**Kick-off: six-axis arc-welding robot**

Builders of robot welding cells want an arm they can bolt to their own bedplate and run from their own control cabinet. Hoses that snag in fixtures cost them the most downtime. We expect to build 400 a year.

**Work**
- 8 kg at 2.0 m from the base axis to the wrist centre. Wrist loads are up to 31.4 N m on roll and on tilt, and 10.2 N m on tool rotation.
- Weld all round the base with no dead sector, and reach over the top to the rear.
- Wrist travel each way: at least 150° of roll, 105° of tilt and one full turn of the tool.
- At least 150°/s on the three main axes, 320°/s on roll and tilt, and 450°/s on the tool.
- Return the wire tip to within 0.1 mm.

**Fit**
- Three M16 floor bolts: one 246 mm ahead of the base axis, two 152 mm behind it and 216 mm to either side. The rear two have 25 mm locating sleeves.
- At most 310 kg and 750 × 570 mm on the floor. With the upper arm level, no higher than 1.8 m.
- Welding hose: 28 mm thick at the rear, 42 mm over its front sheath, 350 A, 1.2 mm wire. It must stay out of the fixtures.
- The cabinet holds the 400 V servo drives. It supplies 3.4 kW.

**Safety and surroundings**
- Spatter and grinding dust; IP54.
- Every axis holds when power fails, and a fitter can free each one by hand.
- Position is kept for a year without power.
- A torch collision must stop the cell and leave the arm unharmed.

This is a middle-priced product: cost matters, but not before uptime. We machine and assemble robots. Large permanent tooling won't pay at this volume, and we can't grind gear teeth in-house.

**Design reasoning**

**What the arm has to carry**

The worst static case is the arm stretched level. A wrist load of 31.4 N m from 8 kg puts the payload 0.4 m beyond the tilt axis. With estimated link masses, the shoulder carries (52×0.40 + 30×0.95 + 20×1.56 + 6×1.94 + 8×2.25) × 9.81 ≈ 1,080 N m. The elbow carries about 310 N m.

**Decisions**

1. **Split the reach almost evenly.** The shoulder is 150 mm forward and 445 mm up. The lower arm is 900 mm, and the upper arm is 938 mm with a 150 mm offset. Reach is 150 + 900 + √(938² + 150²) = 2,000 mm. The elbow housing then tops out at 445 + 900 + 260 = 1,605 mm.

2. **Put the elbow drive at the elbow.** A parallel rod would keep that motor low, but its linkage has dead points 180° apart. Folding over the top takes the elbow past straight, through such a point, so the rod loses. A balancing spring is also left out, because the shoulder drive is rated at 1,330 N m against 1,080.

3. **Use one lower arm, on one side.** A fork needs a second cheek and two aligned bearings. Here the cycloidal reducers' own main bearings take the tilting moment. Fourteen M10 screws on a 150 mm circle hold the arm to the shoulder output. At the 3,900 N m peak each must hold 3,900 / 0.075 / 14 = 3.7 kN by friction. A class 12.9 screw at about 48 kN preload and 0.15 friction gives 7 kN.

4. **Run the hose through the arm.** A 42 mm hose outside would swing with every roll and catch in fixtures. Inside, it needs a hollow roll drive and a hollow tool flange.
   - In the roll axis the layers are a 57 mm reducer bore, a steel sleeve of 55/50 mm, a liner with a 47 mm bore, a fixed guide of 33/30 mm, and the 28 mm hose.
   - The 7 mm ring between liner and guide takes the wrist motors' 5.5 mm cables.
   - The tool flange has a 48 mm bore. Behind it, the front of the upper arm runs to one side of the axis and holds the tilt housing from there. The hose lies open beside it, near the centreline.
   - A swivel at the torch keeps tool rotation from twisting the hose.

5. **Close the dead sector with a swinging stop.** A fixed pin 36 mm thick, at 173 mm radius against a 12 mm lug, would stop at least (18 + 6)/173 rad = 8° short on each side. A pin that swings 26° lets the axis reach ±180° and stops it at ±182°. It is soft S235, meant to bend before the castings break. A full-speed runaway brings about 1,060 J, an estimate still to be tested. Whether the pin takes that before it slips over the lug, and with what force on the castings, must be worked out before release.

6. **Cushion the shoulder and elbow stops.** Polyurethane buffers on the lower arm meet cast lugs 1° past each end of travel. Their studs are bonded behind the rubber, so no steel lies in the struck face.

7. **Size each drive.** All motors are bought servos with resolver and spring brake.

| Axis | Static need, N m | Motor | Ratio | Rated / peak, N m | Motor rpm at full speed |
|---|---|---|---|---|---|
| 1 | acceleration only | 3 kW | 135 | 1,080 / 2,700 | 3,950 |
| 2 | 1,080 | 3 kW | 145 | 1,330 / 3,900 | 4,240 |
| 3 | 310 | 1.2 kW | 135 | 410 / 1,030 | 3,940 |
| 4 | 39 | 0.75 kW | 74 | 96 / 280 | 4,450 |
| 5 | 37 | 0.2 kW | 81 | 39 / 98 | 4,880 |
| 6 | 10.2 | 0.2 kW | 39 | 20 / 50 | 3,240 |

   The needs of axes 4 and 5 are 31.4 N m plus about 6 N m for the tilt housing's own weight. Axis 4 also turns the upper arm, whose weight lies to one side. That acts at right angles to the payload's lever and adds only about 2 N m. Axes 1 to 3 use cycloidal reducers, axes 4 and 5 strain-wave ones. Axis 6 runs by belt, bevel pair and a last spur pair through the tilt joint. Tilting therefore turns the tool, and the controller must take that out.

8. **Take out the play nearest the torch.** An eccentric bush sets the last gear pair to 0.02 mm of backlash. At the flange gear's 45.5 mm pitch radius that is 1.5 arcmin. The contact tip ends about 45 mm off the tool axis, so its end moves 0.02 mm.

9. **Put iron low and aluminium high.** Base, frame and lower arm are ductile iron for stiffness. Elbow housing, nose, upper arm, wrist cover and tilt housing are A356, since their weight loads the shoulder.

10. **Let the harness twist in a long loop.** The cables rise through a 57 mm sleeve in the base axis, with about 1 m free between the base's saddle and the frame's grommet. Two arm cables then pass the shoulder in a loop and climb the lower arm in clamps. Power and signal connectors differ in size, so they can't be swapped.

11. **Hold, release and remember.** The shoulder brake holds 22 × 145 = 3,190 N m against 1,080. Six buttons at the rear of the base lift the brakes one at a time from a service supply that stays on after a stop. A freed shoulder or elbow sinks, so the arm must be slung first. A power cut takes that supply away and could leave someone pinned, so a 24 V battery under the hood then feeds the buttons. Even at the 3 A of all six brakes together, its 0.8 Ah last 0.8 / 3 = 0.27 h, or 16 minutes. A 3.6 Ah battery at an estimated 0.27 mA counts turns for 13,300 hours, or 1.5 years.

12. **Let the torch give way.** A bought breakaway mount tips up to 8° and opens a switch. Inner liners and a phenolic disc keep the welding current off the robot.

**Making 400 a year**

- Large bodies: sand cast with cores, draft and machining stock, then milled. Sand patterns suit the volume; permanent dies don't.
- Spur gears of axes 1 to 4: 16MnCr5, hobbed and case-hardened. An outside gear shop grinds the flanks.
- Shafts and sleeves: turned, with the more exact seats and seal tracks ground.
- Plates and brackets: laser cut, and bent where needed. Gaskets are die cut.
- Connector hood and duct cover: moulded polycarbonate. These are the two small tools we accept. Their shut-off faces lean 3°.
- Hose guide and sleeve liner: laser-sintered PA12, as they are long and thin.
- Bought: motors, reducers, bearings, belts, bevel gears, seals, connectors, buffers, hose coupling and torch mount.

**Assembly and service**

1. Fit reducer 1 and the stop pin to the frame, bolt the frame to the base from below, then add the cable sleeve, drain and motor 1.
2. Fit reducer 2, motor 2 and the lower arm with its buffers.
3. Build the elbow on the bench. The front roll bearing centres the shaft before reducer 4 is tightened. Bolt the elbow to the lower arm.
4. Fit the wrist drives to the upper arm, tension the belts in the motor plates' slots, close the cover and bolt the arm on.
5. Build the tilt housing, choose its shims, set the backlash and bolt it on.
6. Thread and clamp the harness, fit liner and guide, then close the base.
7. Fill with oil, set zero with a stepped gauge in the 4 mm holes at each joint, and run in.
8. Fit the torch. Hose and mount later draw out forward together.

**Check against the brief**

- Payload and reach: 2.0 m met. Static wrist loads are within the ratings on axes 4 and 6. Axis 5 uses about 37 of its 39 N m before the hose's stiffness is counted, so that is to be tested; if it adds over 2 N m, motor 5 and reducer 5 must grow.
- All round and over the top: met, with ±180° at the base and 255° at the elbow.
- Wrist travel: met at the joints, with ±175°, ±120° and ±400°. The hose's tight bend at full tilt is to be tested.
- Speeds: met by gearing, with 175, 360 and 500°/s. Every motor stays below its speed limit. Reaching these speeds under full load is to be tested.
- Repeatability of 0.1 mm: to be tested.
- Mass: met at 278 kg, to be confirmed by weighing.
- Floor space: met at about 676 × 510 mm, hood included. Height: met at 1,605 mm.
- Floor bolts and sleeves: met, with M16 holes 246 mm ahead and 152 mm behind, ±216 mm to the sides, and 25 mm sleeves in the rear two.
- Hose out of the fixtures: to be tested, as it lies open beside the front of the upper arm and hangs free behind the elbow. Hose and cable life are to be tested too. The hose's 28 and 42 mm pass bores of 30 and 44 mm. Coupling and mount are rated at 350 A and the tip suits 1.2 mm wire, but the neck's heating is to be tested.
- 400 V supply: met. Draw of 3.4 kW: missed when the stretched arm is raised at 175°/s, which takes 1,080 × 3.05 / 0.8 = 4.1 kW, and 3.5 kW even at 150°/s. The buyer must say what peak the cabinet gives; without more, the shoulder needs a balancing spring.
- IP54, and spatter on the open hose, arm cables and plastic covers: to be tested.
- Holding: met by the spring brakes on all six axes. Axes 2 to 6 hold 3,190, 1,080, 178, 122 and 58 N m against 1,080, 310, 39, 37 and 10.2. Hand release: met by the six buttons, also in a power cut, when their own battery feeds them for at least 16 minutes. That battery is one more part to check and replace. Position memory: 1.5 years by estimate, to be tested.
- Torch collision: not shown. Tipping gives the contact tip only 250 × sin 8° = 35 mm, so the speed from which the arm stops within that must be worked out; if it is too low, the mount needs more travel. The mount's switch and tipping are to be tested.
- Volume: the processes suit 400 a year. Price: not costed.

**Weak spots**

- A full-speed overrun of axis 2 brings an estimated 690 J, without the motor's rotor, while its buffer takes 300 J. Over the buffer's 16 mm stroke the brake absorbs only about 340 J more, so such a hit may break the stop and let the arm run on. The elbow's buffer takes 150 J, but axis 3 brings an estimated 140 J without its rotor, and 310 N m of weight adds 310 × 12/111 = 34 J over the 12 mm stroke at 111 mm radius. Both stops thus miss their need, and neither can stay: before release, the buffers of both joints and the castings they press on must be sized to stop the loaded arm from full speed without the brakes' help, with the rotors' energy and the arm's weight counted, which may cost some travel of axis 2. The model still has the present buffers and castings.
- Axes 4 to 6 have no mechanical end stops, so the controller alone protects the wrist cables. This stays open: the buyer must confirm that the cabinet limits these axes safely, or stops must be added.
- The stop pin must be replaced after a runaway.
- The tool holes follow the torch adapter, not ISO 9409-1.

design.py (build123d, millimetres) builds the pieces and their assembly, and ends with product, the parts list, where each made piece names the folder of its shop programs. Its other words: bodies: what moves as one, the first standing still; joins: how the copies of a body hold; joints: a tree, each at 0 in the pose drawn; stops: copies that meet at the end of a range; couples: gears, screws, belts and cables; followers: pushed along until they touch; cables: drawn only; order: each copy with the way it comes from, and how far; show: about six seconds of the product at work; stands: false if it is held, hung or bolted down; mounted: what a wall, door or bench holds; pushed: stays until it is moved on; bends: pressed aside as the other moves; part_of: the larger machine; carries: the load of its use; yearly: how many are made in a year; spec: the ratings, loads, sizes and flows of such a product; drives: what moves each axis; tools: tool points with their payload; unit: two parts of one bought reducer or screw. Part 1 of 5:

FILE: design.py
"""Six-axis arc welding robot, 8 kg at 2.0 m, with the welding hose inside the upper arm and wrist."""

import functools
import math
from bisect import bisect
from collections import namedtuple
from itertools import accumulate

from build123d import *


# ---------------------------------------------------------------- how sizes are written
# A profile is a list of (diameter, z) or (diameter, z, chamfer), round the section of a turned shape.
# An outline is a list of (u, v) or (u, v, radius). Across X, u and v are y and z; across Y, x and z; across Z, x and y.
# A Cut is a machined feature: it opens toward "up", and its mouth lies at "level" on that axis.
#   faced, pocket: spots is an outline; the others are holes.
#   faced, pocket and sunk leave a floor at level and clear "depth" above it; the others go "depth" in.
Cut = namedtuple("Cut", "kind up level spots d depth pitch", defaults=(0,))
Gear = namedtuple("Gear", "module teeth width backlash", defaults=(0.03,))  # backlash: how much a tooth is thinned, in modules
Thread = namedtuple("Thread", "d start end male pitch")
Motor = namedtuple("Motor", "square length flange spigot circle screw shaft reach sockets")
Junction = namedtuple("Junction", "name d at")
Stop = namedtuple("Stop", "buffer d height stud middle half radius dog_y back lug_y root_y lugs")
WAYS = {"+X": (1, 0, 0), "-X": (-1, 0, 0), "+Y": (0, 1, 0), "-Y": (0, -1, 0), "+Z": (0, 0, 1), "-Z": (0, 0, -1)}


def polar(radius, angle, centre=(0, 0)):
    return centre[0] + radius * math.cos(math.radians(angle)), centre[1] + radius * math.sin(math.radians(angle))


def ring(circle, count, start=0, centre=(0, 0), step=None):
    return [polar(circle / 2, start + k * (step or 360 / count), centre) for k in range(count)]


def oblong(u0, u1, v0, v1, radius=0):
    return [(u0, v0, radius), (u1, v0, radius), (u1, v1, radius), (u0, v1, radius)]


def square(side, radius=0, centre=(0, 0)):
    return oblong(centre[0] - side / 2, centre[0] + side / 2, centre[1] - side / 2, centre[1] + side / 2, radius)


def sector(inner, outer, start, end):
    middle, reach = (start + end) / 2, 1 / math.cos(math.radians(end - start) / 2)
    return [polar(inner, start), polar(outer, start), (*polar(outer * reach, middle), outer / 2), polar(outer, end), polar(inner, end), (*polar(inner * reach, middle), inner / 2)]


def both_v(half):
    return half + [(u, -v, *r) for u, v, *r in half[::-1]]


def both_u(half):
    return half + [(-u, v, *r) for u, v, *r in half[::-1]]


# ---------------------------------------------------------------- standards and shop allowances
PITCH = {3: 0.5, 4: 0.7, 5: 0.8, 6: 1, 8: 1.25, 10: 1.5, 12: 1.75, 16: 2}  # ISO 261 coarse
CLEAR = {3: 3.4, 4: 4.5, 5: 5.5, 6: 6.6, 8: 9, 10: 11, 12: 13.5, 16: 18.5}  # ISO 273
HEAD = {3: (5.5, 2.5), 4: (7, 3), 5: (8.5, 4), 6: (10, 5), 8: (13, 6), 10: (16, 8), 12: (18, 10), 16: (24, 14)}  # ISO 4762: head, socket
KEY = {11: (4, 1.8), 16: (5, 2.3), 19: (6, 2.8), 20: (6, 2.8), 24: (8, 3.3), 30: (8, 3.3)}  # DIN 6885: width, depth in the hub
PLAIN_WASHER = {8: (8.4, 16, 1.6), 10: (10.5, 20, 2)}  # ISO 7089
PLUG_PITCH = 1.5  # DIN 908 M12
DRAFT, STOCK, LEAD_IN, DRILL_POINT = 2, 3, 0.5, 140
SHUT_OFF, EDGE_BREAK = 3, 0.3  # the lean of faces where a mould's halves meet; the chamfer on the free edges of milled faces
FIT, PLAY, CORD, GROOVE = 0.08, 0.1, 2, (1.6, 2.7)  # pilot clearance, running play, O-ring cord, its groove's depth and width

# ---------------------------------------------------------------- skeleton
SHOULDER = (150, 445)
LOWER_ARM, ELBOW_OFFSET, UPPER_ARM, WRIST = 900, 150, 938, 200
POSE = {1: 0, 2: 5, 3: -4, 4: 0, 5: 43, 6: 0}
RANGE = {1: (-180, 180), 2: (-95, 155), 3: (-180, 75), 4: (-175, 175), 5: (-120, 120), 6: (-400, 400)}
ELBOW, ROLL, WRIST_CENTRE = (0, LOWER_ARM), (0, ELBOW_OFFSET), (UPPER_ARM, 0)

# ---------------------------------------------------------------- motors and gearing
MOTOR_130 = Motor(130, 268, 18, 110, 145, 8, 24, 45, 178)
MOTOR_100 = Motor(100, 166, 12, 95, 115, 8, 19, 45, 128)
MOTOR_80 = Motor(80, 146, 10, 70, 90, 6, 16, 30, 116)
MOTOR_60 = Motor(60, 86, 8, 50, 70, 4, 11, 30, 50)
CENTRE_GEAR, PINION_1 = Gear(2, 94, 14), Gear(2, 41, 16)
WHEEL_2, PINION_2 = Gear(1.5, 36, 16), Gear(1.5, 30, 18)
WHEEL_3, PINION_3 = Gear(1.5, 80, 14), Gear(1.5, 48, 16)
WHEEL_4, PINION_4 = Gear(1.5, 94, 14), Gear(1.5, 38, 16)
WHEEL_6, PINION_6 = Gear(1, 91, 12, 0.01), Gear(1, 17, 14, 0.01)
BEVEL_WHEEL, BEVEL_PINION = Gear(1, 40, 6, 0.015), Gear(1, 20, 6, 0.015)
REDUCTION = {1: 59, 2: 121, 3: 81, 4: 30, 5: 50}


def centres(a, b):
    return a.module * (a.teeth + b.teeth) / 2


MOTOR_2_ANGLE, MOTOR_3_ANGLE, MOTOR_4_ANGLE = 135, 32, 50
MOTOR_1_AT, MOTOR_1_Z = (-centres(CENTRE_GEAR, PINION_1), 0), 312
MOTOR_2_AT, MOTOR_2_Y = polar(centres(WHEEL_2, PINION_2), -MOTOR_2_ANGLE, SHOULDER), 46
MOTOR_3_AT, MOTOR_3_Y = polar(centres(WHEEL_3, PINION_3), -MOTOR_3_ANGLE), 2
MOTOR_4_AT, MOTOR_4_X = polar(centres(WHEEL_4, PINION_4), -MOTOR_4_ANGLE, ROLL), 68
MOTOR_5_AT, MOTOR_6_AT, WRIST_MOTOR_TURN = (785, 0), (668, 0), {5: 180, 6: 0}  # their sockets face one bay, 45 wide
SIDE_SHAFT = (centres(WHEEL_6, PINION_6), 0)

# ---------------------------------------------------------------- joint faces and bolt circles
CARRIER_1_Z, CASE_1_Z, DECK_Z, CEILING_Z = 150, 200, 128, 276
CARRIER_1_BOLTS, CASE_1_BOLTS, DOWEL_1 = ring(150, 10), ring(228, 12, 15), ring(150, 1, 90)
SLEEVE_BOLTS, CENTRE_GEAR_BOLTS, SLEEVE_D = ring(82, 4, 45), ring(94, 6), 65
ARM_FACE_Y, ARM_PILOT, ARM_SEAT_Y, CASE_2_Y, CASE_3_Y = -126, 4, -155, -63, -84
CARRIER_2_OPEN, CARRIER_2_HIDDEN = ring(150, 11, 170, step=20), ring(150, 3, 70, step=20)
CARRIER_3_OPEN, CARRIER_3_HIDDEN = ring(84, 3, 6, step=24) + ring(84, 3, 126, step=24), ring(84, 3, 246, step=24)
CASE_2_BOLTS, CASE_3_BOLTS, DOWEL_2, DOWEL_3 = ring(216, 12, 15), ring(148, 16, 11.25), ring(150, 1, 40), ring(84, 1, 90)
CASE_3_DOWEL = ring(150, 1)
# Each joint of axes 1 to 4 is centred by its pilot, and the bearing cap by a dowel. One diamond pin clocks each, and floats toward and away from that centre.
DIAMOND_PINS = {8: (7.96, 8.02, 9.5, 1.6, 6), 4: (3.98, 4.02, 5.5, 0.8, 3)}  # by H7 hole: head, p6 shank, shoulder, land, waist
DIAMOND_SHOULDER, DIAMOND_RECESS = 1, 1.1  # the shoulder lies in a recess under the joint's face, so the closed joint traps it
NOSE_X, CASE_4_X, OUTPUT_4_X, BEARING_4_X, NOSE_END_X, TUBE_X, TUBE_SEAT_X, TUBE_END_X = 144, 160, 164, 212, 239, 242, 247, 385
NOSE_BOLTS, TUBE_BOLTS = ring(168, 6, 30), both_v(ring(80, 2, 67.5, step=45))
CASE_4_BOLTS, OUTPUT_4_BOLTS, WHEEL_4_BOLTS, DOWEL_4 = ring(134, 6), ring(80, 8), ring(78, 6), ring(80, 1, 22.5)
OUTPUT_5_Y, TIP_Y, CASE_5_Y, COVER_Y, CHEEK_Y = 82, 85, 103, 126, 26
CASE_5_BOLTS, OUTPUT_5_BOLTS, DOWEL_5 = ring(96, 8, 22.5), ring(66, 7, 45, step=45), ring(66, 1)
CAP_X, CAP_END_X, CAP_BOLTS, CAP_DOWELS = 156, 176, ring(104, 6, 42.5, step=55), ring(104, 2, 70, step=220)


def about(centre, spots):
    return [(centre[0] + u, centre[1] + v) for u, v in spots]


def motor_bolts(motor, centre=(0, 0)):
    return ring(motor.circle, 4, 45, centre)


# ---------------------------------------------------------------- zero marks and end stops
def pin_seat(up, level, spots, d):
    """The recess and the hole for a diamond pin."""
    floor = level - DIAMOND_RECESS * sum(WAYS[up])
    return [Cut("sunk", up, floor, spots, d + 2, 2), Cut("reamed", up, floor, spots, d, d + 1)]


def zero_mark(up, level, spot):
    return Cut("bored", up, level, [spot], 4, 6)


# The lower arm's inner face has a dog near each joint, with a buffer screwed into either side by its bonded stud. Just past each end of axes 2 and 3,
# one of them meets a lug of the frame or the elbow housing. Squeezed by 40%, they take 300 J at 39 kN and 150 J at 25 kN
STOPS = {2: Stop("Stop buffer", 50, 40, 10, middle=90, half=31, radius=151, dog_y=-67, back=178, lug_y=-110, root_y=-46, lugs=[(217, 231), (249, 263)]),
         3: Stop("Elbow buffer", 40, 30, 8, middle=280, half=28, radius=111, dog_y=-71, back=758, lug_y=-110, root_y=0, lugs=[(24, 71)])}
BUFFER_Y, STUD_LENGTH, OVERRUN, DOG_ROOT_Y = -93, 2, 1, -128  # the stud's length is in diameters
LUG_FEET = {2: (sector(110, 180, 215, 265), -60), 3: (sector(78, 98, 26, 69), -82)}  # they tie the lugs to the hubs: outline, top
# Each axis has a reamed hole on either side of its joint. At zero they stand in one plane and take the two pins of a stepped gauge
MARK_1_X, MARK_4_Z = 8, -6
ZERO_MARKS = {
    "Base": [zero_mark("-Y", -141, (MARK_1_X, 159))],
    "Frame": [zero_mark("-Y", -131, (MARK_1_X, 186)), zero_mark("+Z", 566, (SHOULDER[0], -55))],
    "Lower arm": [zero_mark("+Z", STOPS[2].back, (0, -76)), zero_mark("-Z", STOPS[3].back, (0, -78))],
    "Elbow housing": [zero_mark("-Z", -86, (0, -58))],
    "Nose": [zero_mark("-X", -79.5, (MARK_4_Z, 232))],
    "Upper arm": [zero_mark("-Y", -76.5, (251, MARK_4_Z)), zero_mark("+Z", 62, (UPPER_ARM, 100))],
    "Tilt housing": [zero_mark("+Z", 46, (0, 74))],
    "Bearing cap": [zero_mark("-X", -58, (0, 170))],
    "Tool flange": [zero_mark("-X", -51, (0, 184))]}


def stop_angle(axis, end):
    return RANGE[axis][end] + (OVERRUN if end else -OVERRUN)


def dog_side(axis, way, y):
    """On a drafted side of the dog, in the lower arm's coordinates: z is the buffer's axis, x points away from the joint."""
    stop = STOPS[axis]
    struck = Pos(0, stop.lug_y, LOWER_ARM * (axis == 3)) * Rot(0, -stop.middle - way * stop.half, 0) * Pos(stop.radius, 0) * Rot(-way * DRAFT, 0, 0)
    return struck * place("+Z" if way > 0 else "-Z", -way * stop.height, (0, y - stop.lug_y))


def buffer_seats(axis):
    """For the lower and the upper end of the range."""
    return [dog_side(axis, way, BUFFER_Y) for way in ((1, -1) if axis == 2 else (-1, 1))]


def stud_hole(axis):
    d = STOPS[axis].stud
    return Cut("tapped", "+Z", 0, [(0, 0)], d, STUD_LENGTH * d + 2.5)


# ---------------------------------------------------------------- base
DRUM = [(0, -STOCK), (427, -STOCK), (421, 82, 24), (390, 122, 9), (208, 140, 6), (200, 158), (0, 158)]
DRUM_ROOM = [(0, -STOCK), (342, -STOCK), (340, 25), (402, 28), (398, 78), (373, 111), (208, 127), (190, 125), (0, 125)]
FLOOR_BOLTS, FOOT_Z = [(246, 0), (-152, 216), (-152, -216)], 30  # three M16
FOOT = both_v([(-75, -53), (12, -49, 12), (30, -26, 12)])  # about its bolt
FOOT_CHEEK, FOOT_CHEEK_V = [(FOOT_Z, oblong(-85, 10, -7, 7, 3)), (121, oblong(-100, -62, -4, 4, 3))], 40
RIB, RIB_ANGLES = [(119, oblong(96, 190, -6, 6, 3)), (154, oblong(96, 140, -4, 4, 3))], [-142.5 + 15 * k for k in range(20)]
REAR_X, ROOF_Z = -297, 228
BOX, BOX_SIDE = both_u([(109, -STOCK), (104, 183, 14), (44, ROOF_Z + 2, 10)]), [(-303, -5), (-298.6, 235), (-130, 235), (-130, -5)]
BOX_ROOM = [(13, oblong(-280, -182, -97, 97, 6)), (27, oblong(-280, -182, -97, 97, 6)), (32, oblong(-280, -150, -97, 97, 6)),
            (105, oblong(-280, -150, -95, 95, 6)), (112, oblong(-280, -211, -95, 95, 6)),
            (177, oblong(-280, -215, -93, 93, 6)), (217, oblong(-280, -218, -42, 42, 6))]
BOX_MOUTH = both_u([(82, 28, 10), (82, 170, 10), (40, 202, 10)])
GUSSET = [(-STOCK, oblong(-226, -130, -146, 146, 8)), (98, oblong(-200, -134, -140, 140, 8)), (176, oblong(-196, -170, -100, 100, 8))]
PIN_WAY = [(0, 120), (403, 124, 6), (421, 240), (0, 240)]  # 6 clear of the frame's pin boss, as both are cast
STOP_LUG = [(120, oblong(-215, -148, -26, 26, 3)), (172, oblong(-215, -154, -6, 6, 3))]  # a wedge, whose sides lean less than the swung stop pin
HATCH_AT, HATCH_BOLTS = (-235, 0), [(0, 33), (0, -33)]
PLATE_BOLTS, HOOD_BOLTS = both_u([(32, 213), (35, 15)]), both_u([(92, 45), (92, 160)])
BOTTOM_BOLTS, BOTTOM_Z = ring(364, 12, 15), 9
EARTH_ANGLE = 162
EARTH_AT = polar(58, EARTH_ANGLE)
GUIDE_FEET, GUIDE_SLEEVE, SLEEVE_PRESS = FLOOR_BOLTS[1:], (18.5, 25, 10), 0.03  # two sleeves locate the base on the bedplate
MARK_LUG = oblong(MARK_1_X - 11, MARK_1_X + 11, -142, -125, 3)
DATUM_PAD, DATUM_PADS = both_u([(12, -STOCK), (11, 12, 10)]), [(-269, 113), (220, 55)]  # x, half width
SADDLE_X, SADDLE_Z = -112, 116
SADDLE_BOLTS, SADDLE_PAD = ring(78, 2, 90, (SADDLE_X, 0)), oblong(SADDLE_X - 12, SADDLE_X + 12, -49, 49, 6)
# Axis 1 drains at its lowest point: through the reducer's carrier and the deck, and by a hose to a valve in the drum's wall
DRAIN_R, DRAIN_ANGLE, DRAIN_D, DRAIN_SEAL, VALVE_ANGLE = 68, 126, 8, 15, 104
DRAIN_AT, DRAIN_VALVE_HOLE = polar(DRAIN_R, DRAIN_ANGLE), Cut("tapped", "+X", 211.5, [(0, 66)], 12, 16, PLUG_PITCH)
ELBOW_OUTLET, VALVE_INLET = (26, 0, 12), -26  # the ends of their hose tails
FOOT_CUTS = [
    Cut("faced", "-Z", 0, oblong(-310, 282, -262, 262), 0, 10),
    Cut("cleared", "-Z", 0, [(0, 0)], 386, BOTTOM_Z),
    Cut("tapped", "-Z", BOTTOM_Z, BOTTOM_BOLTS, 5, 11),
    Cut("bored", "-Z", 0, GUIDE_FEET, GUIDE_SLEEVE[1], GUIDE_SLEEVE[2] + 0.5),
    Cut("sunk", "+Z", FOOT_Z, FLOOR_BOLTS, 34, 6)]
DECK_CUTS = [
    Cut("cleared", "-Z", DECK_Z - STOCK, [(0, 0)], 180, STOCK),
    Cut("tapped", "-Z", DECK_Z, SLEEVE_BOLTS + [EARTH_AT], 5, 10),
    Cut("tapped", "-Z", DECK_Z, [DRAIN_AT], 12, 12, PLUG_PITCH),
    Cut("pocket", "-Z", SADDLE_Z, oblong(SADDLE_X - 17, SADDLE_X + 17, -55, 55, 11), 0, STOCK + 1),
    Cut("tapped", "-Z", SADDLE_Z, SADDLE_BOLTS, 6, 10),
    Cut("faced", "+Z", ROOF_Z, oblong(-305, -195, -55, 55), 0, 10),
    Cut("sunk", "+Z", CARRIER_1_Z + 5, [(0, 0)], 210, 4),
    Cut("bored", "+Z", CARRIER_1_Z + 5, [(0, 0)], 180, 5),
    Cut("bored", "+Z", CARRIER_1_Z, [(0, 0)], SLEEVE_D, 26),
    Cut("pocket", "+Z", ROOF_Z - 14, oblong(HATCH_AT[0] - 12, HATCH_AT[0] + 12, -24, 24, 7), 0, 16),
    Cut("drilled", "+Z", CARRIER_1_Z, CARRIER_1_BOLTS, CLEAR[12], 24),
    *pin_seat("+Z", CARRIER_1_Z, DOWEL_1, 8),
    Cut("sunk", "+Z", CARRIER_1_Z - GROOVE[0], [DRAIN_AT], DRAIN_SEAL + 1, GROOVE[0]),
    Cut("drilled", "+Z", CARRIER_1_Z, [DRAIN_AT], DRAIN_D, 8),
    Cut("tapped", "+Z", ROOF_Z, about(HATCH_AT, HATCH_BOLTS), 4, 6)]
BOX_CUTS = [Cut("faced", "-X", REAR_X, oblong(-115, 115, -5, 235), 0, 15), Cut("tapped", "-X", REAR_X, PLATE_BOLTS + HOOD_BOLTS, 6, 11)]
FLOOR_HOLES = Cut("drilled", "+Z", FOOT_Z, FLOOR_BOLTS, CLEAR[16], 31)

# ---------------------------------------------------------------- frame
SKIRT_Z, PIN_BOSS_Z, PIN_X, PIVOT_Z, PIVOT_D, PIN_D, PIN_SWING = 171, 224, 173, 238, 16, 36, 26
NECK = [(0, 160), (274, SKIRT_Z - STOCK), (281, 178, 6), (281, 288, 44), (0, 296)]
OIL_ROOM = [(0, 158), (246, 158), (246, CASE_1_Z - STOCK), (198, CASE_1_Z - STOCK), (198, 212), (204, 216), (204, 232), (236, 240), (236, 258), (204, CEILING_Z + 1), (104, CEILING_Z + 1),
            (98, CEILING_Z - 2), (62, CEILING_Z - 2), (62, 300), (0, 300)]
PINION_1_ROOM = [(0, 253), (96, 253, 3), (96, 330), (0, 330)]
MOTOR_SEAT = [(-203, 259, 8), (-176, 245, 20), (-60, 240), (-60, MOTOR_1_Z + 5), (-203, MOTOR_1_Z + 5)]
UPRIGHT = [(-64, 270), (-57, 424, 25), (70, 538), (268, 430), (236, 284, 40), (200, 246, 30), (120, 222)]
CHIN = [(60, 250), (60, 322), (237, 322, 20), (230, 280, 30), (196, 250, 22)]
HUB = [(0, CASE_2_Y - STOCK), (241, CASE_2_Y - STOCK), (247, 0), (244, 34, 16), (224, MOTOR_2_Y + STOCK), (0, MOTOR_2_Y + STOCK)]
HUB_ROOM = [(0, -70), (190, -70), (190, 10), (170, 22), (0, 22)]
CABLE_ROOM = [(-50, 292, 6), (-45, 418, 10), (10, 466, 10), (32, 440, 10), (42, 346, 20), (110, 316, 40), (212, 312, 8), (205, 284, 10), (140, 280, 10), (120, 292, 10)]
BACK_WINDOW = [(-41, 410), (-16, 425), (-18, 475), (-52, 455)]
# The loom goes in with its plugs on: up the cable sleeve and out of the loom window. The slit grommet follows through the hand hole
LOOM_WINDOW = [(-50, 308, 10), (-5, 308, 10), (-5, 365, 20), (-50, 365, 10)]
HAND_HOLE = [(-45, 292, 3), (45, 292, 3), (22, 413, 16), (-38, 413, 16)]
EYE, EYE_HOLE = [(-14, 440), (-11, 559, 24), (110, 561), (110, 440)], [(5, 488, 4), (7, 545, 13), (47, 547, 12), (48, 526, 4)]
PEDESTAL = [(-46, [(-12, 230, 6), (58, 230, 12), (58, 306, 40), (-24, 306, 8)]), (-160, [(-4, 230, 6), (52, 230, 12), (52, 302, 36), (-19, 302, 8)])]  # of the frame's clamp
# The cover over the loom's way from the window to the clamp ducks under the lower arm at its rear stop. At the window it is as high as the loom's bend needs
DUCT = [(-54, -127, 322, -52, 370, -1, 24), (-80, -125.5, 313, -66, 347, -17, 20), (-106, -123.5, 296, -84, 313, -21, 14),  # y, rear, knee, ridge, top, front, its rounding
        (-134, -119, 272, -90, 284, -22, 10), (-160, -104, 260, -82, 271, -23, 8), (-186, -66, 252, -52, 265, -24, 8)]
DUCT_WALL, DUCT_GAP = 3, 1.5
DUCT_EARS = [(-54, (-28, 378), oblong(-36, -20, 360, 386, 3)), (-68, (-136, 298), oblong(-144, -120, 290, 306, 7))]  # wall, screw, outline
DUCT_RELIEFS = [(oblong(-150, -58, 215, 378), 14), (oblong(-34.5, 10, 215, 311), 136)]  # for motor seat and pedestal: outline, height
DUCT_HOLES = [Cut("tapped", "-Y", wall, [spot], 5, 11) for wall, spot, _ in DUCT_EARS]
SHELF, SHELF_SECTION = [(-153, 0), (-140, -186, 110), (42, -186, 40), (52, 0)], [(1, 220), (1, 239), (-190, 232), (-190, 223.5)]
DUCT_Y, FRAME_CLAMP, CLAMP_SPAN = -157, ((12, 268), -45), 60
# Plugs of axis 1: one empties the gap round the reducer, the other sets the level, halfway up the centre gear's teeth.
# Level and drain plug of axis 2: a quarter of its room stays air, so that the seals see less than 0.3 bar at 60 C.
FRAME_PLUGS = [("-Y", -120, (58, 216)), ("+Y", 122, (0, 270)), ("+Y", MOTOR_2_Y, (205, 485)), ("+Y", MOTOR_2_Y, (202, 388))]
PIN_SLOT = (PIVOT_Z - PIN_BOSS_Z) * math.tan(math.radians(PIN_SWING)) + PIN_D / 2 / math.cos(math.radians(PIN_SWING))
PIN_BOSS, PIN_BOSS_R = oblong(142, 202, PIN_BOSS_Z - 4, 275, 6), 202.5
FRAME_CUTS = [
    Cut("sunk", "-Y", CASE_2_Y, [SHOULDER], 250, 4),
    Cut("pocket", "-Y", DUCT_Y, oblong(-32, 64, 233.5, 312, 11), 0, 8),
    Cut("bored", "-Y", CASE_2_Y, [SHOULDER], 196, 20),
    Cut("tapped", "-Y", CASE_2_Y, about(SHOULDER, CASE_2_BOLTS), 10, 20),
    Cut("tapped", "-Y", DUCT_Y, ring(CLAMP_SPAN, 2, FRAME_CLAMP[1], FRAME_CLAMP[0]), 6, 13),
    Cut("sunk", "-Y", FRAME_PLUGS[0][1], [FRAME_PLUGS[0][2]], 22, 16),
    Cut("tapped", "-Y", FRAME_PLUGS[0][1], [FRAME_PLUGS[0][2]], 12, 14, PLUG_PITCH),
    Cut("drilled", "-Y", FRAME_PLUGS[0][1], [FRAME_PLUGS[0][2]], 8, 46),
    Cut("sunk", "-Y", -131, [(MARK_1_X, 186)], 20, 12),
    Cut("pocket", "+Y", MOTOR_2_Y, oblong(32, 268, 327, 563, 30), 0, 8),
    Cut("bored", "+Y", MOTOR_2_Y, [MOTOR_2_AT], MOTOR_130.spigot, 8),
    Cut("tapped", "+Y", MOTOR_2_Y, motor_bolts(MOTOR_130, MOTOR_2_AT), 8, 15),
    Cut("tapped", "+Y", MOTOR_2_Y, [plug[2] for plug in FRAME_PLUGS[2:]], 12, 30, PLUG_PITCH),
    Cut("sunk", "+Y", FRAME_PLUGS[1][1], [FRAME_PLUGS[1][2]], 22, 19),
    Cut("tapped", "+Y", FRAME_PLUGS[1][1], [FRAME_PLUGS[1][2]], 12, 21, PLUG_PITCH),
    Cut("faced", "-Z", SKIRT_Z, square(284), 0, 16),
    Cut("cleared", "-Z", SKIRT_Z, [(0, 0)], 253, CASE_1_Z - SKIRT_Z),
    Cut("sunk", "-Z", SKIRT_Z + 20, [polar(143, 215)], 20, 20),
    Cut("bored", "-Z", CASE_1_Z, [(0, 0)], 204, 17),
    Cut("tapped", "-Z", CASE_1_Z, CASE_1_BOLTS, 10, 20),
    Cut("cleared", "-Z", CEILING_Z - 2, [(0, 0)], 106, 2),
    Cut("bored", "-Z", CEILING_Z, [(0, 0)], 80, 8),
    Cut("cleared", "-Z", CEILING_Z + 8, [(0, 0)], 76, 3),
    Cut("cleared", "-Z", CEILING_Z + 11, [(0, 0)], 72, 11),
    Cut("pocket", "-Z", PIN_BOSS_Z, oblong(141, 212, -60, 60, 11), 0, 8),
    Cut("pocket", "-Z", PIVOT_Z + 22, oblong(PIN_X - 18.5, PIN_X + 18.5, -PIN_SLOT, PIN_SLOT, 11), 0, 37),
    Cut("faced", "+Z", MOTOR_1_Z, oblong(-210, -69, -125, 125), 0, 16),
    Cut("bored", "+Z", MOTOR_1_Z, [MOTOR_1_AT], MOTOR_130.spigot, 8),
    Cut("tapped", "+Z", MOTOR_1_Z, motor_bolts(MOTOR_130, MOTOR_1_AT), 8, 15),
    Cut("pocket", "+X", 214, oblong(-7, 7, 248, 292, 6.5), 0, 24),
    Cut("pocket", "+Y", -2, oblong(-228, -202, 246, 330, 11), 0, 36)]  # where the gate is taken off
PIVOT_X, PIVOT_LENGTH, PIVOT_SCREW_X = 141.5, 60, 148  # a set screw from the side keeps the pivot in
PIVOT_CUTS = [Cut("drilled", "+Y", 48, [(PIVOT_SCREW_X, PIVOT_Z)], CLEAR[5], 29), Cut("tapped", "+Y", 19, [(PIVOT_SCREW_X, PIVOT_Z)], 5, 14),
              Cut("bored", "+X", 202, [(0, PIVOT_Z)], PIVOT_D, PIVOT_LENGTH + 1)]

# ---------------------------------------------------------------- lower arm
ARM_PARTING, ARM_OUTER, ARM_INNER, ARM_WALL = 148, 204, 113, 8
ARM_SIDE = both_u([(107, -104, 103), (87, 600, 3000), (65, 965, 66)])
ARM_ROOM = both_u([(98, -95, 94), (78, 600, 3000), (56, 956, 57)])
ARM_ROOM_ENDS = (37, 889)
SCREW_GROOVES = [((0, 0), 150, 168, 372, 23), (ELBOW, 84, 6, 54, 17), (ELBOW, 84, 126, 174, 17)]  # centre, circle, from, to, width
ARM_TOE = [(-164, -110), (-183, -62, 200), (-ARM_OUTER + 1, 10, 300), (-ARM_OUTER - 4, 110), (-220, 110), (-220, -110)]
ARM_CROWN = [(-170, 970), (-190, 925, 150), (-ARM_OUTER - 3, 815), (-220, 815), (-220, 970)]
HUB_RELIEFS = [((0, 0), 250, 400), (ELBOW, 190, 330)]  # centre, flat, run-out
LOWER_HUB = [(0, 123), (223, 123), (226, ARM_PARTING), (224, 170, 7), (0, 170)]
UPPER_HUB = [(0, 123), (136, 123), (139, ARM_PARTING), (137, 173, 5), (0, 173)]
OVALS, SLOT = [((0, 69), 45, 20), ((0, 869), 31, 19)], oblong(-20, 12, 200, 430, 15)
BOSS_Y, BOSSES = -208, [(x, z) for z in (212, 415, 638) for x in (-56, 56)]
ARM_CLAMPS, CLAMP_REACH, CLAMP_FEET = [((-2, 148), 0), ((4, 786), 150)], 28, 50
CLAMP_BOSSES = [ring(CLAMP_FEET, 2, turn, polar(CLAMP_REACH, turn + 90, spot)) for spot, turn in ARM_CLAMPS]
TIE_AT, DAMPER_X, DAMPER_AT = (-20, 476), 99, (-ARM_PARTING, 268)
DAMPER_PAD = [(DAMPER_AT[0] + y, oblong(60, DAMPER_X + 4 - lean, DAMPER_AT[1] - 38 + lean, DAMPER_AT[1] + 38 - lean)) for y, lean in ((-34, 1.5), (0, 0), (30, 1.5))]
LINER_Y, LINER_BOLTS = -110, [(-34, 250), (26, 250), (26, 390), (-34, 390)]
LOWER_ARM_CUTS = [
    Cut("sunk", "+Y", ARM_FACE_Y, [(0, 0)], 232, 4),
    Cut("sunk", "+Y", ARM_FACE_Y, [ELBOW], 144, 4),
    Cut("bored", "+Y", ARM_FACE_Y, [(0, 0)], 180, ARM_PILOT),
    Cut("bored", "+Y", ARM_FACE_Y, [ELBOW], 104, ARM_PILOT),
    *pin_seat("+Y", ARM_FACE_Y - ARM_PILOT, DOWEL_2 + about(ELBOW, DOWEL_3), 8),
    Cut("sunk", "+Y", LINER_Y, LINER_BOLTS, 24, 4),
    Cut("tapped", "+Y", LINER_Y, LINER_BOLTS, 5, 16),
    Cut("sunk", "-Y", BOSS_Y, sum(CLAMP_BOSSES, [TIE_AT]), 24, 4),
    Cut("tapped", "-Y", BOSS_Y, sum(CLAMP_BOSSES, [TIE_AT]), 6, 20),
    Cut("sunk", "-Y", ARM_SEAT_Y, CARRIER_2_OPEN, 18, 4),
    Cut("sunk", "-Y", ARM_SEAT_Y, about(ELBOW, CARRIER_3_OPEN), 14, 4),
    Cut("sunk", "-Y", ARM_SEAT_Y + 5, CARRIER_2_HIDDEN, 18, 56),
    Cut("sunk", "-Y", ARM_SEAT_Y + 5, about(ELBOW, CARRIER_3_HIDDEN), 14, 50),
    Cut("drilled", "-Y", ARM_SEAT_Y, CARRIER_2_OPEN + CARRIER_2_HIDDEN, CLEAR[10], 26),
    Cut("drilled", "-Y", ARM_SEAT_Y, about(ELBOW, CARRIER_3_OPEN + CARRIER_3_HIDDEN), CLEAR[8], 26),
    Cut("pocket", "+Y", -ARM_PARTING - 2, oblong(-34, 34, -140, -111, 11), 0, 26),  # where the gate is taken off
    *[Cut("pocket", up, past - ARM_PARTING, oblong(DAMPER_X, DAMPER_X + 24, DAMPER_AT[1] - 50, DAMPER_AT[1] + 50, 11), 0, 37) for up, past in (("-Y", 1), ("+Y", -1))]]
DAMPER_HOLE = Cut("tapped", "+X", DAMPER_X, [DAMPER_AT], 8, 16)
# The equipment holes go on through the inner wall, for the screws that hold the casting while it is milled
EQUIPMENT_CUTS = [Cut("tapped", "-Y", BOSS_Y - 2, BOSSES, 8, 22), Cut("drilled", "+Y", -ARM_INNER, BOSSES, 6.8, 14)]

# ---------------------------------------------------------------- elbow housing and nose
HEAD_RIGHT = [(47, 56), (47, 112, 30), (68, 174, 40), (85, 250), (150, 248), (150, 56)]
HEAD_LEFT = [(64, 56), (68, 174), (85, 250), (150, 248), (150, 56)]
HEAD_FRONT = both_u([(100, 40), (100, 250, 72), (1, 256)])
HEAD_HALF, ELBOW_REAR_X, SEAL_BOSS_X = 90, -90, 46
KNUCKLE = [(-95, -80, 30), (-95, 91, 14), (140, 91), (140, 10, 14), (50, -89, 40)]
ELBOW_RING = [(0, 0), (175, 0), (170, -CASE_3_Y + STOCK), (0, -CASE_3_Y + STOCK)]
APRON, MOTOR_4_PAD, MOTOR_4_PAD_Y = oblong(116, 149, 14, 70, 4), oblong(62, 124, 27, 122, 8), 108
SEAL_BOSS = [(0, SEAL_BOSS_X - 5), (82, SEAL_BOSS_X - STOCK), (84, 80), (0, 80)]
GUIDE_CIRCLE, GUIDE_LUG = 94, oblong(SEAL_BOSS_X - STOCK, 84, 25, 41.5, 5)  # for the hose guide
GUIDE_BOLTS, HEAD_RIDGE = ring(GUIDE_CIRCLE, 2, 45), [(82, 236), (86, 260, 5), (100, 260, 5), (104, 236)]
HEAD_BOSSES, HEAD_DIMPLE = [(102, 222), (102, 183)], [(82, 130, 6), (86, 100, 8), (112, 80, 8), (126, 96, 8), (126, 130, 6)]
GEAR_3_ROOM = [(0, -90), (124, -90), (124, -66), (132, -60), (132, -18), (120, -12), (0, -12)]
PINION_3_ROOM = [(0, -56), (82, -56), (89, 8), (0, 8)]
GEAR_4_ROOM = [(0, 38), (54, 38), (54, 78), (100, 91), (144, 91), (144, 155), (0, 155)]
REAR_BOLTS, BRACKET_BOLTS = [(-30, 72), (-30, -45)], [(-38, 32), (22, 32)]
DRAIN_4_Y, DRAIN_4_AT = MOTOR_4_PAD_Y - 2, (100, 48)  # axis 4 drains from the floor of its pinion's pocket
ELBOW_PLUGS = [("-Z", -104, (100, -30)), ("+Y", -2, (-30, -40)), ("+Y", HEAD_HALF - 2, (102, 160)), ("+Y", DRAIN_4_Y, DRAIN_4_AT)]
ELBOW_CUTS = [
    Cut("faced", "+X", NOSE_X, oblong(-96, 96, 8, 256), 0, 12),
    Cut("bored", "+X", NOSE_X, [ROLL], 150, 56),
    Cut("tapped", "+X", NOSE_X, about(ROLL, NOSE_BOLTS), 8, 20),
    Cut("tapped", "+X", NOSE_X, BRACKET_BOLTS, 6, 12),
    Cut("sunk", "-Y", CASE_3_Y, [(0, 0)], 176, 9),
    Cut("bored", "-Y", CASE_3_Y, [(0, 0)], 130, 24),
    Cut("tapped", "-Y", CASE_3_Y, CASE_3_BOLTS, 6, 18),
    *pin_seat("-Y", CASE_3_Y, CASE_3_DOWEL, 8),
    Cut("sunk", "-Y", -HEAD_HALF - 4, HEAD_BOSSES, 24, 4),
    Cut("tapped", "-Y", -HEAD_HALF - 4, HEAD_BOSSES, 8, 14),
    Cut("pocket", "+Y", MOTOR_3_Y, square(118, 11, MOTOR_3_AT), 0, 5),
    Cut("bored", "+Y", MOTOR_3_Y, [MOTOR_3_AT], MOTOR_100.spigot, 8),
    Cut("tapped", "+Y", MOTOR_3_Y, motor_bolts(MOTOR_100, MOTOR_3_AT), 8, 20),
    *[Cut(kind, up, level, [spot], d, depth, PLUG_PITCH) for up, level, spot in ELBOW_PLUGS for kind, d, depth in (("sunk", 22, 4), ("tapped", 12, 19))],
    Cut("drilled", "+Y", DRAIN_4_Y, [DRAIN_4_AT], DRAIN_D, 34),
    Cut("faced", "-X", ELBOW_REAR_X, oblong(-70, 6, -90, 96), 0, 10),
    Cut("tapped", "-X", ELBOW_REAR_X, REAR_BOLTS, 6, 12),
    Cut("pocket", "-X", SEAL_BOSS_X, square(88, 11, ROLL), 0, 20),
    Cut("tapped", "-X", SEAL_BOSS_X, about(ROLL, GUIDE_BOLTS), 5, 14),
    Cut("bored", "-X", SEAL_BOSS_X, [ROLL], 68, 8),
    Cut("cleared", "-X", SEAL_BOSS_X + 8, [ROLL], 59, 28),
    Cut("pocket", "-X", MOTOR_4_X, square(84, 11, MOTOR_4_AT), 0, 26),
    Cut("cleared", "-X", MOTOR_4_X, [MOTOR_4_AT], 64, 42),
    Cut("bored", "-X", MOTOR_4_X, [MOTOR_4_AT], MOTOR_80.spigot, 8),
    Cut("tapped", "-X", MOTOR_4_X, motor_bolts(MOTOR_80, MOTOR_4_AT), 6, 12)]
NOSE = [(0, NOSE_X - STOCK), (189, NOSE_X - STOCK), (186, 176, 4), (166, 182, 4), (158, NOSE_END_X + STOCK), (0, NOSE_END_X + STOCK)]
NOSE_ROOM = [(0, 138), (144, 138), (143, CASE_4_X - STOCK), (118, CASE_4_X - STOCK), (114, 245), (0, 245)]
NOSE_SEAT_X = 165
NOSE_RIB = [(170, oblong(70, 89, -13, 13, 4)), (226, oblong(70, 85, -10, 10, 4))]  # one between each two screws
# The reducer floats in its bore until the front bearing has centred the roll shaft; that bearing's outer ring has no shoulder to bear on.
NOSE_CUTS = [
    Cut("faced", "-Z", NOSE_X, square(194), 0, 6),
    Cut("bored", "-Z", NOSE_X, [(0, 0)], 150 + PLAY, CASE_4_X - NOSE_X),
    Cut("tapped", "-Z", CASE_4_X, CASE_4_BOLTS, 6, 13),
    Cut("faced", "+Z", NOSE_END_X, square(164), 0, 6),
    Cut("bored", "+Z", NOSE_END_X, [(0, 0)], 125, NOSE_END_X - BEARING_4_X + 0.5),
    Cut("sunk", "+Z", NOSE_SEAT_X, NOSE_BOLTS, 22, 78),
    Cut("drilled", "+Z", NOSE_SEAT_X, NOSE_BOLTS, CLEAR[8], 22)]

# ---------------------------------------------------------------- upper arm and wrist cover
# Rows: along the arm, right, left, bottom, top, fullness, parting
UPPER_ROWS = [(TUBE_X - STOCK, -77, 77, -80, 75, 2, 0), (310, -75, 80, -82, 70, 2.1, 0), (385, -70, 93, -84, 64, 2.4, 0), (470, -38, 109, -85, 53, 3, 0),
              (550, 2, 117, -80, 52, 3.6, 0), (610, 29, 120, -56, 52, 4.5, 0), (720, 30, 121, -56, 54, 6, 0), (856, 30, 121, -58, 56, 6, 0)]
UPPER_ROOM = [(335, 20, 66, -36, 36, 2.4, 0), (400, 33, 87, -52, 44, 2.4, 0), (470, 32, 101, -60, 42, 3, 0), (550, 32, 109, -58, 44, 3.4, 0),
              (610, 36, 112, -48, 45, 4.5, 0), (720, 36, 113, -48, 47, 6, 0), (846, 36, 113, -50, 49, 6, 0)]
TUBE_ROOM = [(0, 235), (45, 235), (45, 262), (126, 262), (130, 270), (116, 364), (110, 372), (45, 372), (45, 395), (0, 395)]
TUBE_RIB = oblong(-25, 25, 27, 80, 6)  # above and below, so that the long screws clamp through solid metal
SCOOP = [(-100, -58), (25, -58, 22), (25, 100), (-100, 100)]
ROOT_PANEL, ROOT_PANEL_Z = oblong(258, 376, -79, -60, 4), {"+Z": 30, "-Z": 25}
BELT_CASE = both_v([(596, -57, 30), (UPPER_ARM + 62, -63, 61)])
BELT_CASE_SECTION = [(TIP_Y, 0), (TIP_Y + 2, 50, 20), (TIP_Y + 18, 68), (COVER_Y + 2, 68), (COVER_Y + 4, 0), (COVER_Y + 2, -68), (TIP_Y + 18, -68), (TIP_Y + 2, -50, 20)]
TIP_ROOM = [(0, 75), (79, 75), (79, CASE_5_Y + STOCK), (103, CASE_5_Y + STOCK), (103, COVER_Y + 8), (0, COVER_Y + 8)]
MOTOR_HATCH = oblong(630, 822, -34, 34, 8)
BULKHEAD_X, BULKHEAD_T, BULKHEAD_HOLE, BULKHEAD_AT = 582, 8, 30, (74, 0)  # shuts the wrist motors' room
KEEL_LUGS = [((556, 40), 28, -56, 26), *[((x, 41), 14, -38, 22) for x in (622, 722, 791)]]  # place, width, root, height
COVER_BOLTS = both_v([(611, 42), (742, 50), (890, 52)])
MOTOR_PLATE_BOLTS = both_v([(-10, 41), (10, 41)])
COVER_HEIGHT, COVER_WALL, COVER_EDGE, COVER_SEAT = 41, 4.5, 22, 12
GASKET_T, GASKET = 1.5, 1.2  # as cut, and as squeezed
UPPER_ARM_CUTS = [
    Cut("faced", "+Y", COVER_Y, oblong(590, 1005, -68, 68), 0, 10),
    Cut("cleared", "+Y", COVER_Y, [WRIST_CENTRE], 110, COVER_Y - CASE_5_Y),
    Cut("bored", "+Y", CASE_5_Y, [WRIST_CENTRE], 86, 24),
    Cut("tapped", "+Y", CASE_5_Y, about(WRIST_CENTRE, CASE_5_BOLTS), 5, 11),
    Cut("tapped", "+Y", COVER_Y, COVER_BOLTS, 4, 9),
    Cut("tapped", "+Y", COVER_Y, about(MOTOR_5_AT, MOTOR_PLATE_BOLTS) + about(MOTOR_6_AT, MOTOR_PLATE_BOLTS), 4, 10),
    Cut("pocket", "-Y", 27, oblong(TUBE_END_X, TUBE_END_X + 23, -60, 84, 11), 0, 101),
    Cut("faced", "-X", TUBE_X, square(164), 0, 10),
    Cut("bored", "-X", TUBE_X, [(0, 0)], 100, TUBE_SEAT_X - TUBE_X),
    Cut("cleared", "-X", TUBE_SEAT_X, [(0, 0)], 52, 17),
    Cut("sunk", "-X", TUBE_END_X - 3, [(0, 0)], 50, 12),
    Cut("sunk", "-X", TUBE_END_X + 1, [(0, 0)], 48, 5),
    Cut("drilled", "-X", TUBE_SEAT_X, TUBE_BOLTS, CLEAR[10], 139),
    Cut("reamed", "-X", TUBE_SEAT_X, DOWEL_4, 8, 10)]
HOSE_SIDE_HOLES = Cut("tapped", "-Y", 29, both_v([(660, 24), (812, 24)]), 8, 11)  # plugged

# ---------------------------------------------------------------- tilt housing and bearing cap
TILT_HUB = [(0, CHEEK_Y - 5), (84, CHEEK_Y - 2), (92, CHEEK_Y + 4, 8), (92, OUTPUT_5_Y + 2), (0, OUTPUT_5_Y + 5)]
CHEEK_ROWS = [(0, 33, 78, -43, 43, 5, 0), (60, 32, 78, -49, 49, 5, 0), (95, 27, 76, -52, 52, 4, 0), (150, 4, 68, -48, 48, 2.6, 0)]
BARREL = [(0, 103), (117, 107, 7), (117, CAP_X + 2), (0, CAP_X + 5)]
BARREL_ROOM = [(0, 100), (45, 100), (45, 122), (72, 122), (72, 140), (88, 140), (88, 165), (0, 165)]
CAP_R, LOBE_R = 58, 19
# Each ring of the flange bearing is clamped by the nip, through a shim that is chosen to suit the measured ring and seat
RETAINER, NIP, SHIM = (80, 97.6, 2), 0.02, 0.5
# The side shaft's bearings stop on a shim that is chosen for the bevel pair's mounting distance
BEVEL_SHIM_X = 28
SHIMS = {"Inner shim": (70.1, 75, SHIM), "Outer shim": (80, 85.9, SHIM), "Bevel shim": (20, 23.8, 1)}
# The bearing next to the pinion sits in an eccentric bush. With the cap off, this is turned by its slot to 0.02 of backlash
ECCENTRIC, ECCENTRIC_D, ECCENTRIC_X = 0.2, 28, 130
ECCENTRIC_AT = (SIDE_SHAFT[0], -ECCENTRIC)
GREASE_AT, GREASE_Z = (133, 30), -46
CHEEK_POCKETS = [[(50, 17 * s, 5), (94, 17 * s, 5), (94, 42 * s, 5), (50, 38 * s, 5)] for s in (1, -1)]
SPACER_SCREW_AT, SPACER_SCREW_Y = (80, 0), 75  # holds the spacer and its bearings against the shim
TILT_CUTS = [
    Cut("faced", "+Y", OUTPUT_5_Y, square(98), 0, 8),
    Cut("bored", "+Y", OUTPUT_5_Y, [(0, 0)], 52, 51),
    Cut("reamed", "+Y", OUTPUT_5_Y, DOWEL_5, 4, 6),
    Cut("drilled", "+Y", OUTPUT_5_Y, OUTPUT_5_BOLTS, CLEAR[5], 52),
    Cut("sunk", "+Y", SPACER_SCREW_Y, [SPACER_SCREW_AT], 10, 5),
    Cut("tapped", "+Y", SPACER_SCREW_Y, [SPACER_SCREW_AT], 5, 13),
    Cut("sunk", "-Y", CHEEK_Y, [(0, 0)], 98, 8),
    Cut("sunk", "-Y", CHEEK_Y + 6, OUTPUT_5_BOLTS, 10, 7),
    Cut("faced", "+X", CAP_X, oblong(-62, 78, -62, 62), 0, 10),
    Cut("sunk", "+X", 108, [(0, 0)], 50, 18),
    Cut("cleared", "+X", CAP_X, [(0, 0)], 94.5, 19),
    Cut("cleared", "+X", CAP_X, [(0, 0)], RETAINER[1] + 0.4, RETAINER[2]),
    Cut("bored", "+X", 137, [(0, 0)], 78, 19),
    Cut("cleared", "+X", 118, [(0, 0)], 71, 1),
    Cut("bored", "+X", CAP_X, [ECCENTRIC_AT], ECCENTRIC_D, CAP_X - ECCENTRIC_X),
    Cut("drilled", "+X", ECCENTRIC_X, [SIDE_SHAFT], 20, 108),
    Cut("bored", "+X", ECCENTRIC_X, [SIDE_SHAFT], 24, ECCENTRIC_X - BEVEL_SHIM_X),
    Cut("sunk", "-Y", -38, both_v([(108, 40)]), 22, 16),
    Cut("sunk", "-Z", GREASE_Z, [GREASE_AT], 10, 12),
    Cut("tapped", "-Z", GREASE_Z, [GREASE_AT], 5, 10),
    Cut("drilled", "-Z", GREASE_Z, [GREASE_AT], 4, 25)]

CAP_CUTS = [
    Cut("bored", "-Z", CAP_X, [(0, 0)], 86, 8 + SHIM - NIP),
    Cut("cleared", "-Z", CAP_X + 8 + SHIM, [(0, 0)], 80, 17.5),
    Cut("reamed", "-Z", CAP_X, CAP_DOWELS[:1], 4, 6),
    *pin_seat("-Z", CAP_X, CAP_DOWELS[1:], 4),
    Cut("drilled", "-Z", CAP_X, CAP_BOLTS, CLEAR[4], 18),
    Cut("bored", "+Z", CAP_END_X, [(0, 0)], 90, 8),
    Cut("sunk", "+Z", CAP_END_X - 5, CAP_BOLTS, 8, 6)]
TILT_CUTS += [Cut("tapped", "+X", CAP_X, CAP_BOLTS, 4, 12), Cut("reamed", "+X", CAP_X, CAP_DOWELS, 4, 6)]

# ---------------------------------------------------------------- bought reducers: z = 0 is the output face, the input lies toward +z
def grooved(d, z, fit=FIT):
    """Profile points of an O-ring groove in a pilot that enters a bore of d."""
    root = d - 2 * GROOVE[0]
    return [(d - fit, z - GROOVE[1] / 2), (root, z - GROOVE[1] / 2), (root, z + GROOVE[1] / 2), (d - fit, z + GROOVE[1] / 2)]


Reducer = namedtuple("Reducer", "output length through shaft floor wheel_at case input output_cuts case_cuts input_cuts")
ROLL_PILOT = 66
REDUCERS = {
    1: Reducer(180, 88, SLEEVE_D, 86, 20, 108,
               [(198, 8, 1), (198, 22), (250, 22, 1), (250, 50, 1), (204 - FIT, 50), *grooved(204, 54), (204 - FIT, 59, 0.5), (192, 59), (192, 86)],
               [(86, 89), (108, 89), (108, 108), (75.97, 108), (75.97, 114, 0.5), (70, 114)],
               [Cut("tapped", "-Z", 0, CARRIER_1_BOLTS, 12, 22), Cut("reamed", "-Z", 0, DOWEL_1, 8, 11)],
               [Cut("drilled", "-Z", 22, CASE_1_BOLTS, CLEAR[10], 29)], [Cut("tapped", "+Z", 108, CENTRE_GEAR_BOLTS, 5, 11)]),
    2: Reducer(180, 98, 0, 30, 30, 122.5,
               [(238, 7, 2), (238, 67, 1), (196 - FIT, 67), *grooved(196, 73), (196 - FIT, 84, 0.5), (186, 84), (186, 96)],
               [(30, 122.5), (19.98, 122.5), (19.98, 138, 0.5), (0, 138)],
               [Cut("tapped", "-Z", 0, ring(150, 18, 10), 10, 23), Cut("reamed", "-Z", 0, [(u, -v) for u, v in DOWEL_2], 8, 11)],
               [Cut("sunk", "-Z", 33, CASE_2_BOLTS, 17, 27), Cut("drilled", "-Z", 33, CASE_2_BOLTS, CLEAR[10], 35)], [Cut("tapped", "+Z", 138, [(0, 0)], 6, 16)]),
    3: Reducer(104, 62, 0, 30, 22, 78.5,
               [(124, 7, 1), (124, 22), (168, 22, 1), (168, 46, 1), (130 - FIT, 46), *grooved(130, 52), (130 - FIT, 62, 0.5)],
               [(30, 78.5), (19.98, 78.5), (19.98, 92, 0.5), (0, 92)],
               [Cut("tapped", "-Z", 0, [(u, -v) for u, v in CARRIER_3_OPEN + CARRIER_3_HIDDEN], 8, 18), Cut("reamed", "-Z", 0, [(u, -v) for u, v in DOWEL_3], 8, 11)],
               [Cut("drilled", "-Z", 22, CASE_3_BOLTS, CLEAR[6], 25), Cut("reamed", "+Z", 46, CASE_3_DOWEL, 8, 11)], [Cut("tapped", "+Z", 92, [(0, 0)], 6, 16)]),
    4: Reducer(112, 42, 57, 68, 17, 57.5,
               [(150 - FIT, 4, 0.5), *grooved(150, 12), *grooved(150, 27), (150 - FIT, 52, 0.5)],
               [(68, 44), (90, 44), (90, 57.5), (65.97, 57.5), (65.97, 63.5, 0.5), (58, 63.5)],
               [Cut("bored", "-Z", 0, [(0, 0)], ROLL_PILOT, 9), Cut("tapped", "-Z", 0, OUTPUT_4_BOLTS, 6, 12), Cut("reamed", "-Z", 0, [(u, -v) for u, v in DOWEL_4], 8, 11)],
               [Cut("sunk", "+Z", 44, CASE_4_BOLTS, 11, 9), Cut("drilled", "+Z", 44, CASE_4_BOLTS, CLEAR[6], 41)], [Cut("tapped", "+Z", 57.5, WHEEL_4_BOLTS, 4, 10)]),
    5: Reducer(78, 31, 20, 30, 14, 49,  # a press's anvil reaches the back of the input through the output's wider bore
               [(86 - FIT, 1.5, 0.5), (86 - FIT, 21), (107, 21), (107, 32, 0.5)],
               [(30, 61, 0.5), (22, 61), (22, 55), (18, 55), (18, 53), (14, 53)],
               [Cut("bored", "-Z", -3, [(0, 0)], 22, 11), Cut("tapped", "-Z", 0, OUTPUT_5_BOLTS, 5, 12), Cut("reamed", "-Z", 0, DOWEL_5, 4, 5)],
               [Cut("drilled", "+Z", 32, CASE_5_BOLTS, CLEAR[5], 12)], [])}
PILOT_5 = [(0, -3), (52 - FIT, -3, 0.5), (52 - FIT, 0), (0, 0)]
CARRIER_PORTS = [Cut("drilled", "-Z", 0, [(DRAIN_R, 0)], DRAIN_D, REDUCERS[1].length), Cut("drilled", "+X", 90, [(0, REDUCERS[1].floor + 2)], 6, 48)]
FACE_SEAL = 96  # in the output face of reducer 4, round its screws

# ---------------------------------------------------------------- shafts, sleeves and gear bodies
WASHER, WASHER_ROOM, WEB = (28, 2.5), (30, 9), 8
PINION_HUBS = {1: 44, 2: 38, 3: 36, 4: 36}
CABLE_SLEEVE = [(57, DECK_Z - 5, 1.5), (96, DECK_Z - 5, 0.5), (96, DECK_Z), (SLEEVE_D - FIT, DECK_Z), *grooved(SLEEVE_D, 160), (SLEEVE_D - FIT, 288, 1), (57, 288, 1.5)]
CABLE_SLEEVE_CUTS = [Cut("drilled", "-Z", DECK_Z - 5, SLEEVE_BOLTS, CLEAR[5], 6)]
# The pin is of soft steel. In a runaway it bends before the base's lug, the frame's boss or its hardened pivot gives way, and is then replaced.
PIN_COLLAR, COLLAR_STRETCH = (35, 50, -34, -24), 0.8  # groove, outside, from, to
STOP_PIN = [(0, -88), (PIN_D, -88, 2), (PIN_D, PIN_COLLAR[2]), *[(PIN_COLLAR[0], z) for z in PIN_COLLAR[2:]], (PIN_D, PIN_COLLAR[3]), (PIN_D, 15, 2), (0, 15)]
STOP_PIN_CUTS = [Cut("reamed", "+X", PIN_D / 2, [(0, 0)], PIVOT_D + PLAY, PIN_D + 2)]
ROLL_BORE, SLEEVE_LAND_X = 56, 219  # only this land of the hose sleeve is tight; its seal track passes with 0.5 a side
ROLL_PILOT_X, ROLL_SEAL_X, CLOSE_FIT = OUTPUT_4_X - 8, OUTPUT_4_X - 4.5, 0.01  # the pilot is ground with the bearing seat
ROLL_SHAFT = [(ROLL_BORE, ROLL_PILOT_X, 0.5), (ROLL_PILOT - CLOSE_FIT, ROLL_PILOT_X, 0.5), *grooved(ROLL_PILOT, ROLL_SEAL_X, CLOSE_FIT), (ROLL_PILOT - CLOSE_FIT, OUTPUT_4_X),
              (106, OUTPUT_4_X, 0.5), (106, BEARING_4_X), (100, BEARING_4_X),
              (100, TUBE_SEAT_X, 1), (60.5, TUBE_SEAT_X), (60.5, TUBE_SEAT_X - 3), (ROLL_BORE, TUBE_SEAT_X - 3, 0.5)]
ROLL_SEAT_X = OUTPUT_4_X + 20
ROLL_SHAFT_CUTS = [Cut("sunk", "+Z", ROLL_SEAT_X, OUTPUT_4_BOLTS, 11, 64), Cut("tapped", "+Z", TUBE_SEAT_X, TUBE_BOLTS, 10, 26), *pin_seat("+Z", TUBE_SEAT_X, DOWEL_4, 8),
                   Cut("drilled", "-Z", OUTPUT_4_X, OUTPUT_4_BOLTS, CLEAR[6], 21), *pin_seat("-Z", OUTPUT_4_X, DOWEL_4, 8)]
HOSE_SLEEVE = [(50, SEAL_BOSS_X - 2, 0.8), (55, SEAL_BOSS_X - 2, 0.8), (55, SLEEVE_LAND_X - 2), (ROLL_BORE + 0.06, SLEEVE_LAND_X), (ROLL_BORE + 0.06, TUBE_SEAT_X - 3),
               (60, TUBE_SEAT_X - 3), (60, TUBE_SEAT_X), (50, TUBE_SEAT_X, 1)]
# Through axis 4 the welding hose runs in a guide tube that is fast to the elbow. The wrist cables lie outside it, in the ring gap to a liner that turns
# with the hose sleeve. They are tied to the guide's cuff and leave by a notch in the liner's front wall, which also catches the guide's end when the hose pulls it aside
GUIDE_BORE, GUIDE_D, GUIDE_CUFF, GUIDE_EAR, LINER_BORE, LINER_WALL_X, TIE_X = 30, 33, 36, 4, 47, (252, 262), 30
HOSE_GUIDE = [(GUIDE_BORE, 4, 1.5), (GUIDE_CUFF, 4, 0.5), (GUIDE_CUFF, 36), (63, 36, 3), (63, SEAL_BOSS_X), (58, SEAL_BOSS_X),
              (58, 39), (GUIDE_D, 39), (GUIDE_D, LINER_WALL_X[1] + 2, 0.3), (GUIDE_BORE, LINER_WALL_X[1] + 2, 0.3)]
SLEEVE_LINER = [(LINER_BORE, SEAL_BOSS_X - 5, 2.5), (54, SEAL_BOSS_X - 5), (54, SEAL_BOSS_X - 2), (49.8, SEAL_BOSS_X - 2), (49.8, LINER_WALL_X[1], 0.5), (LINER_BORE, LINER_WALL_X[1])]
GUIDE_SLOT, CABLE_FAN = oblong(0, 50, -12.5, 12.5), {5: 25.5, 6: 8.5}  # the fan: each motor's pair, in degrees from the slot's middle
HOSE_BUSH = [(44, 0, 1), (50.08, 0, 0.5), (50.08, 9, 0.5), (44, 9, 1)]  # shut in by the flange shaft
ARM_BUSH = [(44, -12, 1), (49.8, -12, 0.3), (49.8, -3), (47.8, -3), (47.8, 0.3), (49, 0.3), (49, 1), (47.4, 3.5), (44, 3.5, 0.5)]  # its barb snaps over the tube's end wall
BEVEL_WHEEL_PIN, BEVEL_PINION_PIN, PULLEY_PIN = (3, 16, 17.5), (3, 16, 25.5), (3, 16, 152)  # ISO 8752: diameter, length, place along the hub
CROSS_SHAFT = [(0, 69), (10, 69, 0.4), (10, 90), (12.5, 90), (12.5, 137), (10, 137), (10, 158, 0.4), (0, 158)]
CROSS_SHAFT_HOLES = Cut("drilled", "+X", 5, [(0, SIDE_SHAFT[0] + BEVEL_PINION_PIN[2]), (0, PULLEY_PIN[2])], PULLEY_PIN[0], 11)
PINION_SEATS = [(12.01, 29.2, 36), (11.9, 36, 129), (12.01, 129, 136)]  # m5 for two 6901 bearings, relieved between them
PINION_SHAFT = [(2.3, 8), (9.98, 8, 0.4), (9.98, PINION_SEATS[0][1]), (*PINION_SEATS[0][:2], 0.4), *[(d, z) for d, *ends in PINION_SEATS for z in ends][1:],
                (14.2, PINION_SEATS[-1][2]), (14.2, 139), (19.02, 139), (19.02, 153), (0, 153), (0, 10)]
PINION_SHAFT_CUTS = [Cut("drilled", "+X", 5, [(0, BEVEL_WHEEL_PIN[2])], BEVEL_WHEEL_PIN[0], 11)]
SPACER = [(20, 35, 0.3), (24 - FIT, 35, 0.3), (24 - FIT, ECCENTRIC_X, 0.3), (20, ECCENTRIC_X, 0.3)]
ECCENTRIC_BUSH = [(23.5, ECCENTRIC_X), (ECCENTRIC_D - 0.04, ECCENTRIC_X, 0.3), (ECCENTRIC_D - 0.04, 139, 0.3), (23.5, 139)]  # as turned
ECCENTRIC_BORE = Cut("cleared", "+Z", 139, [(0, ECCENTRIC)], 24, 10)
ECCENTRIC_SLOT = Cut("pocket", "+Z", 137, oblong(-2.6, 2.6, -19, 19, 2.5), 0, 3)
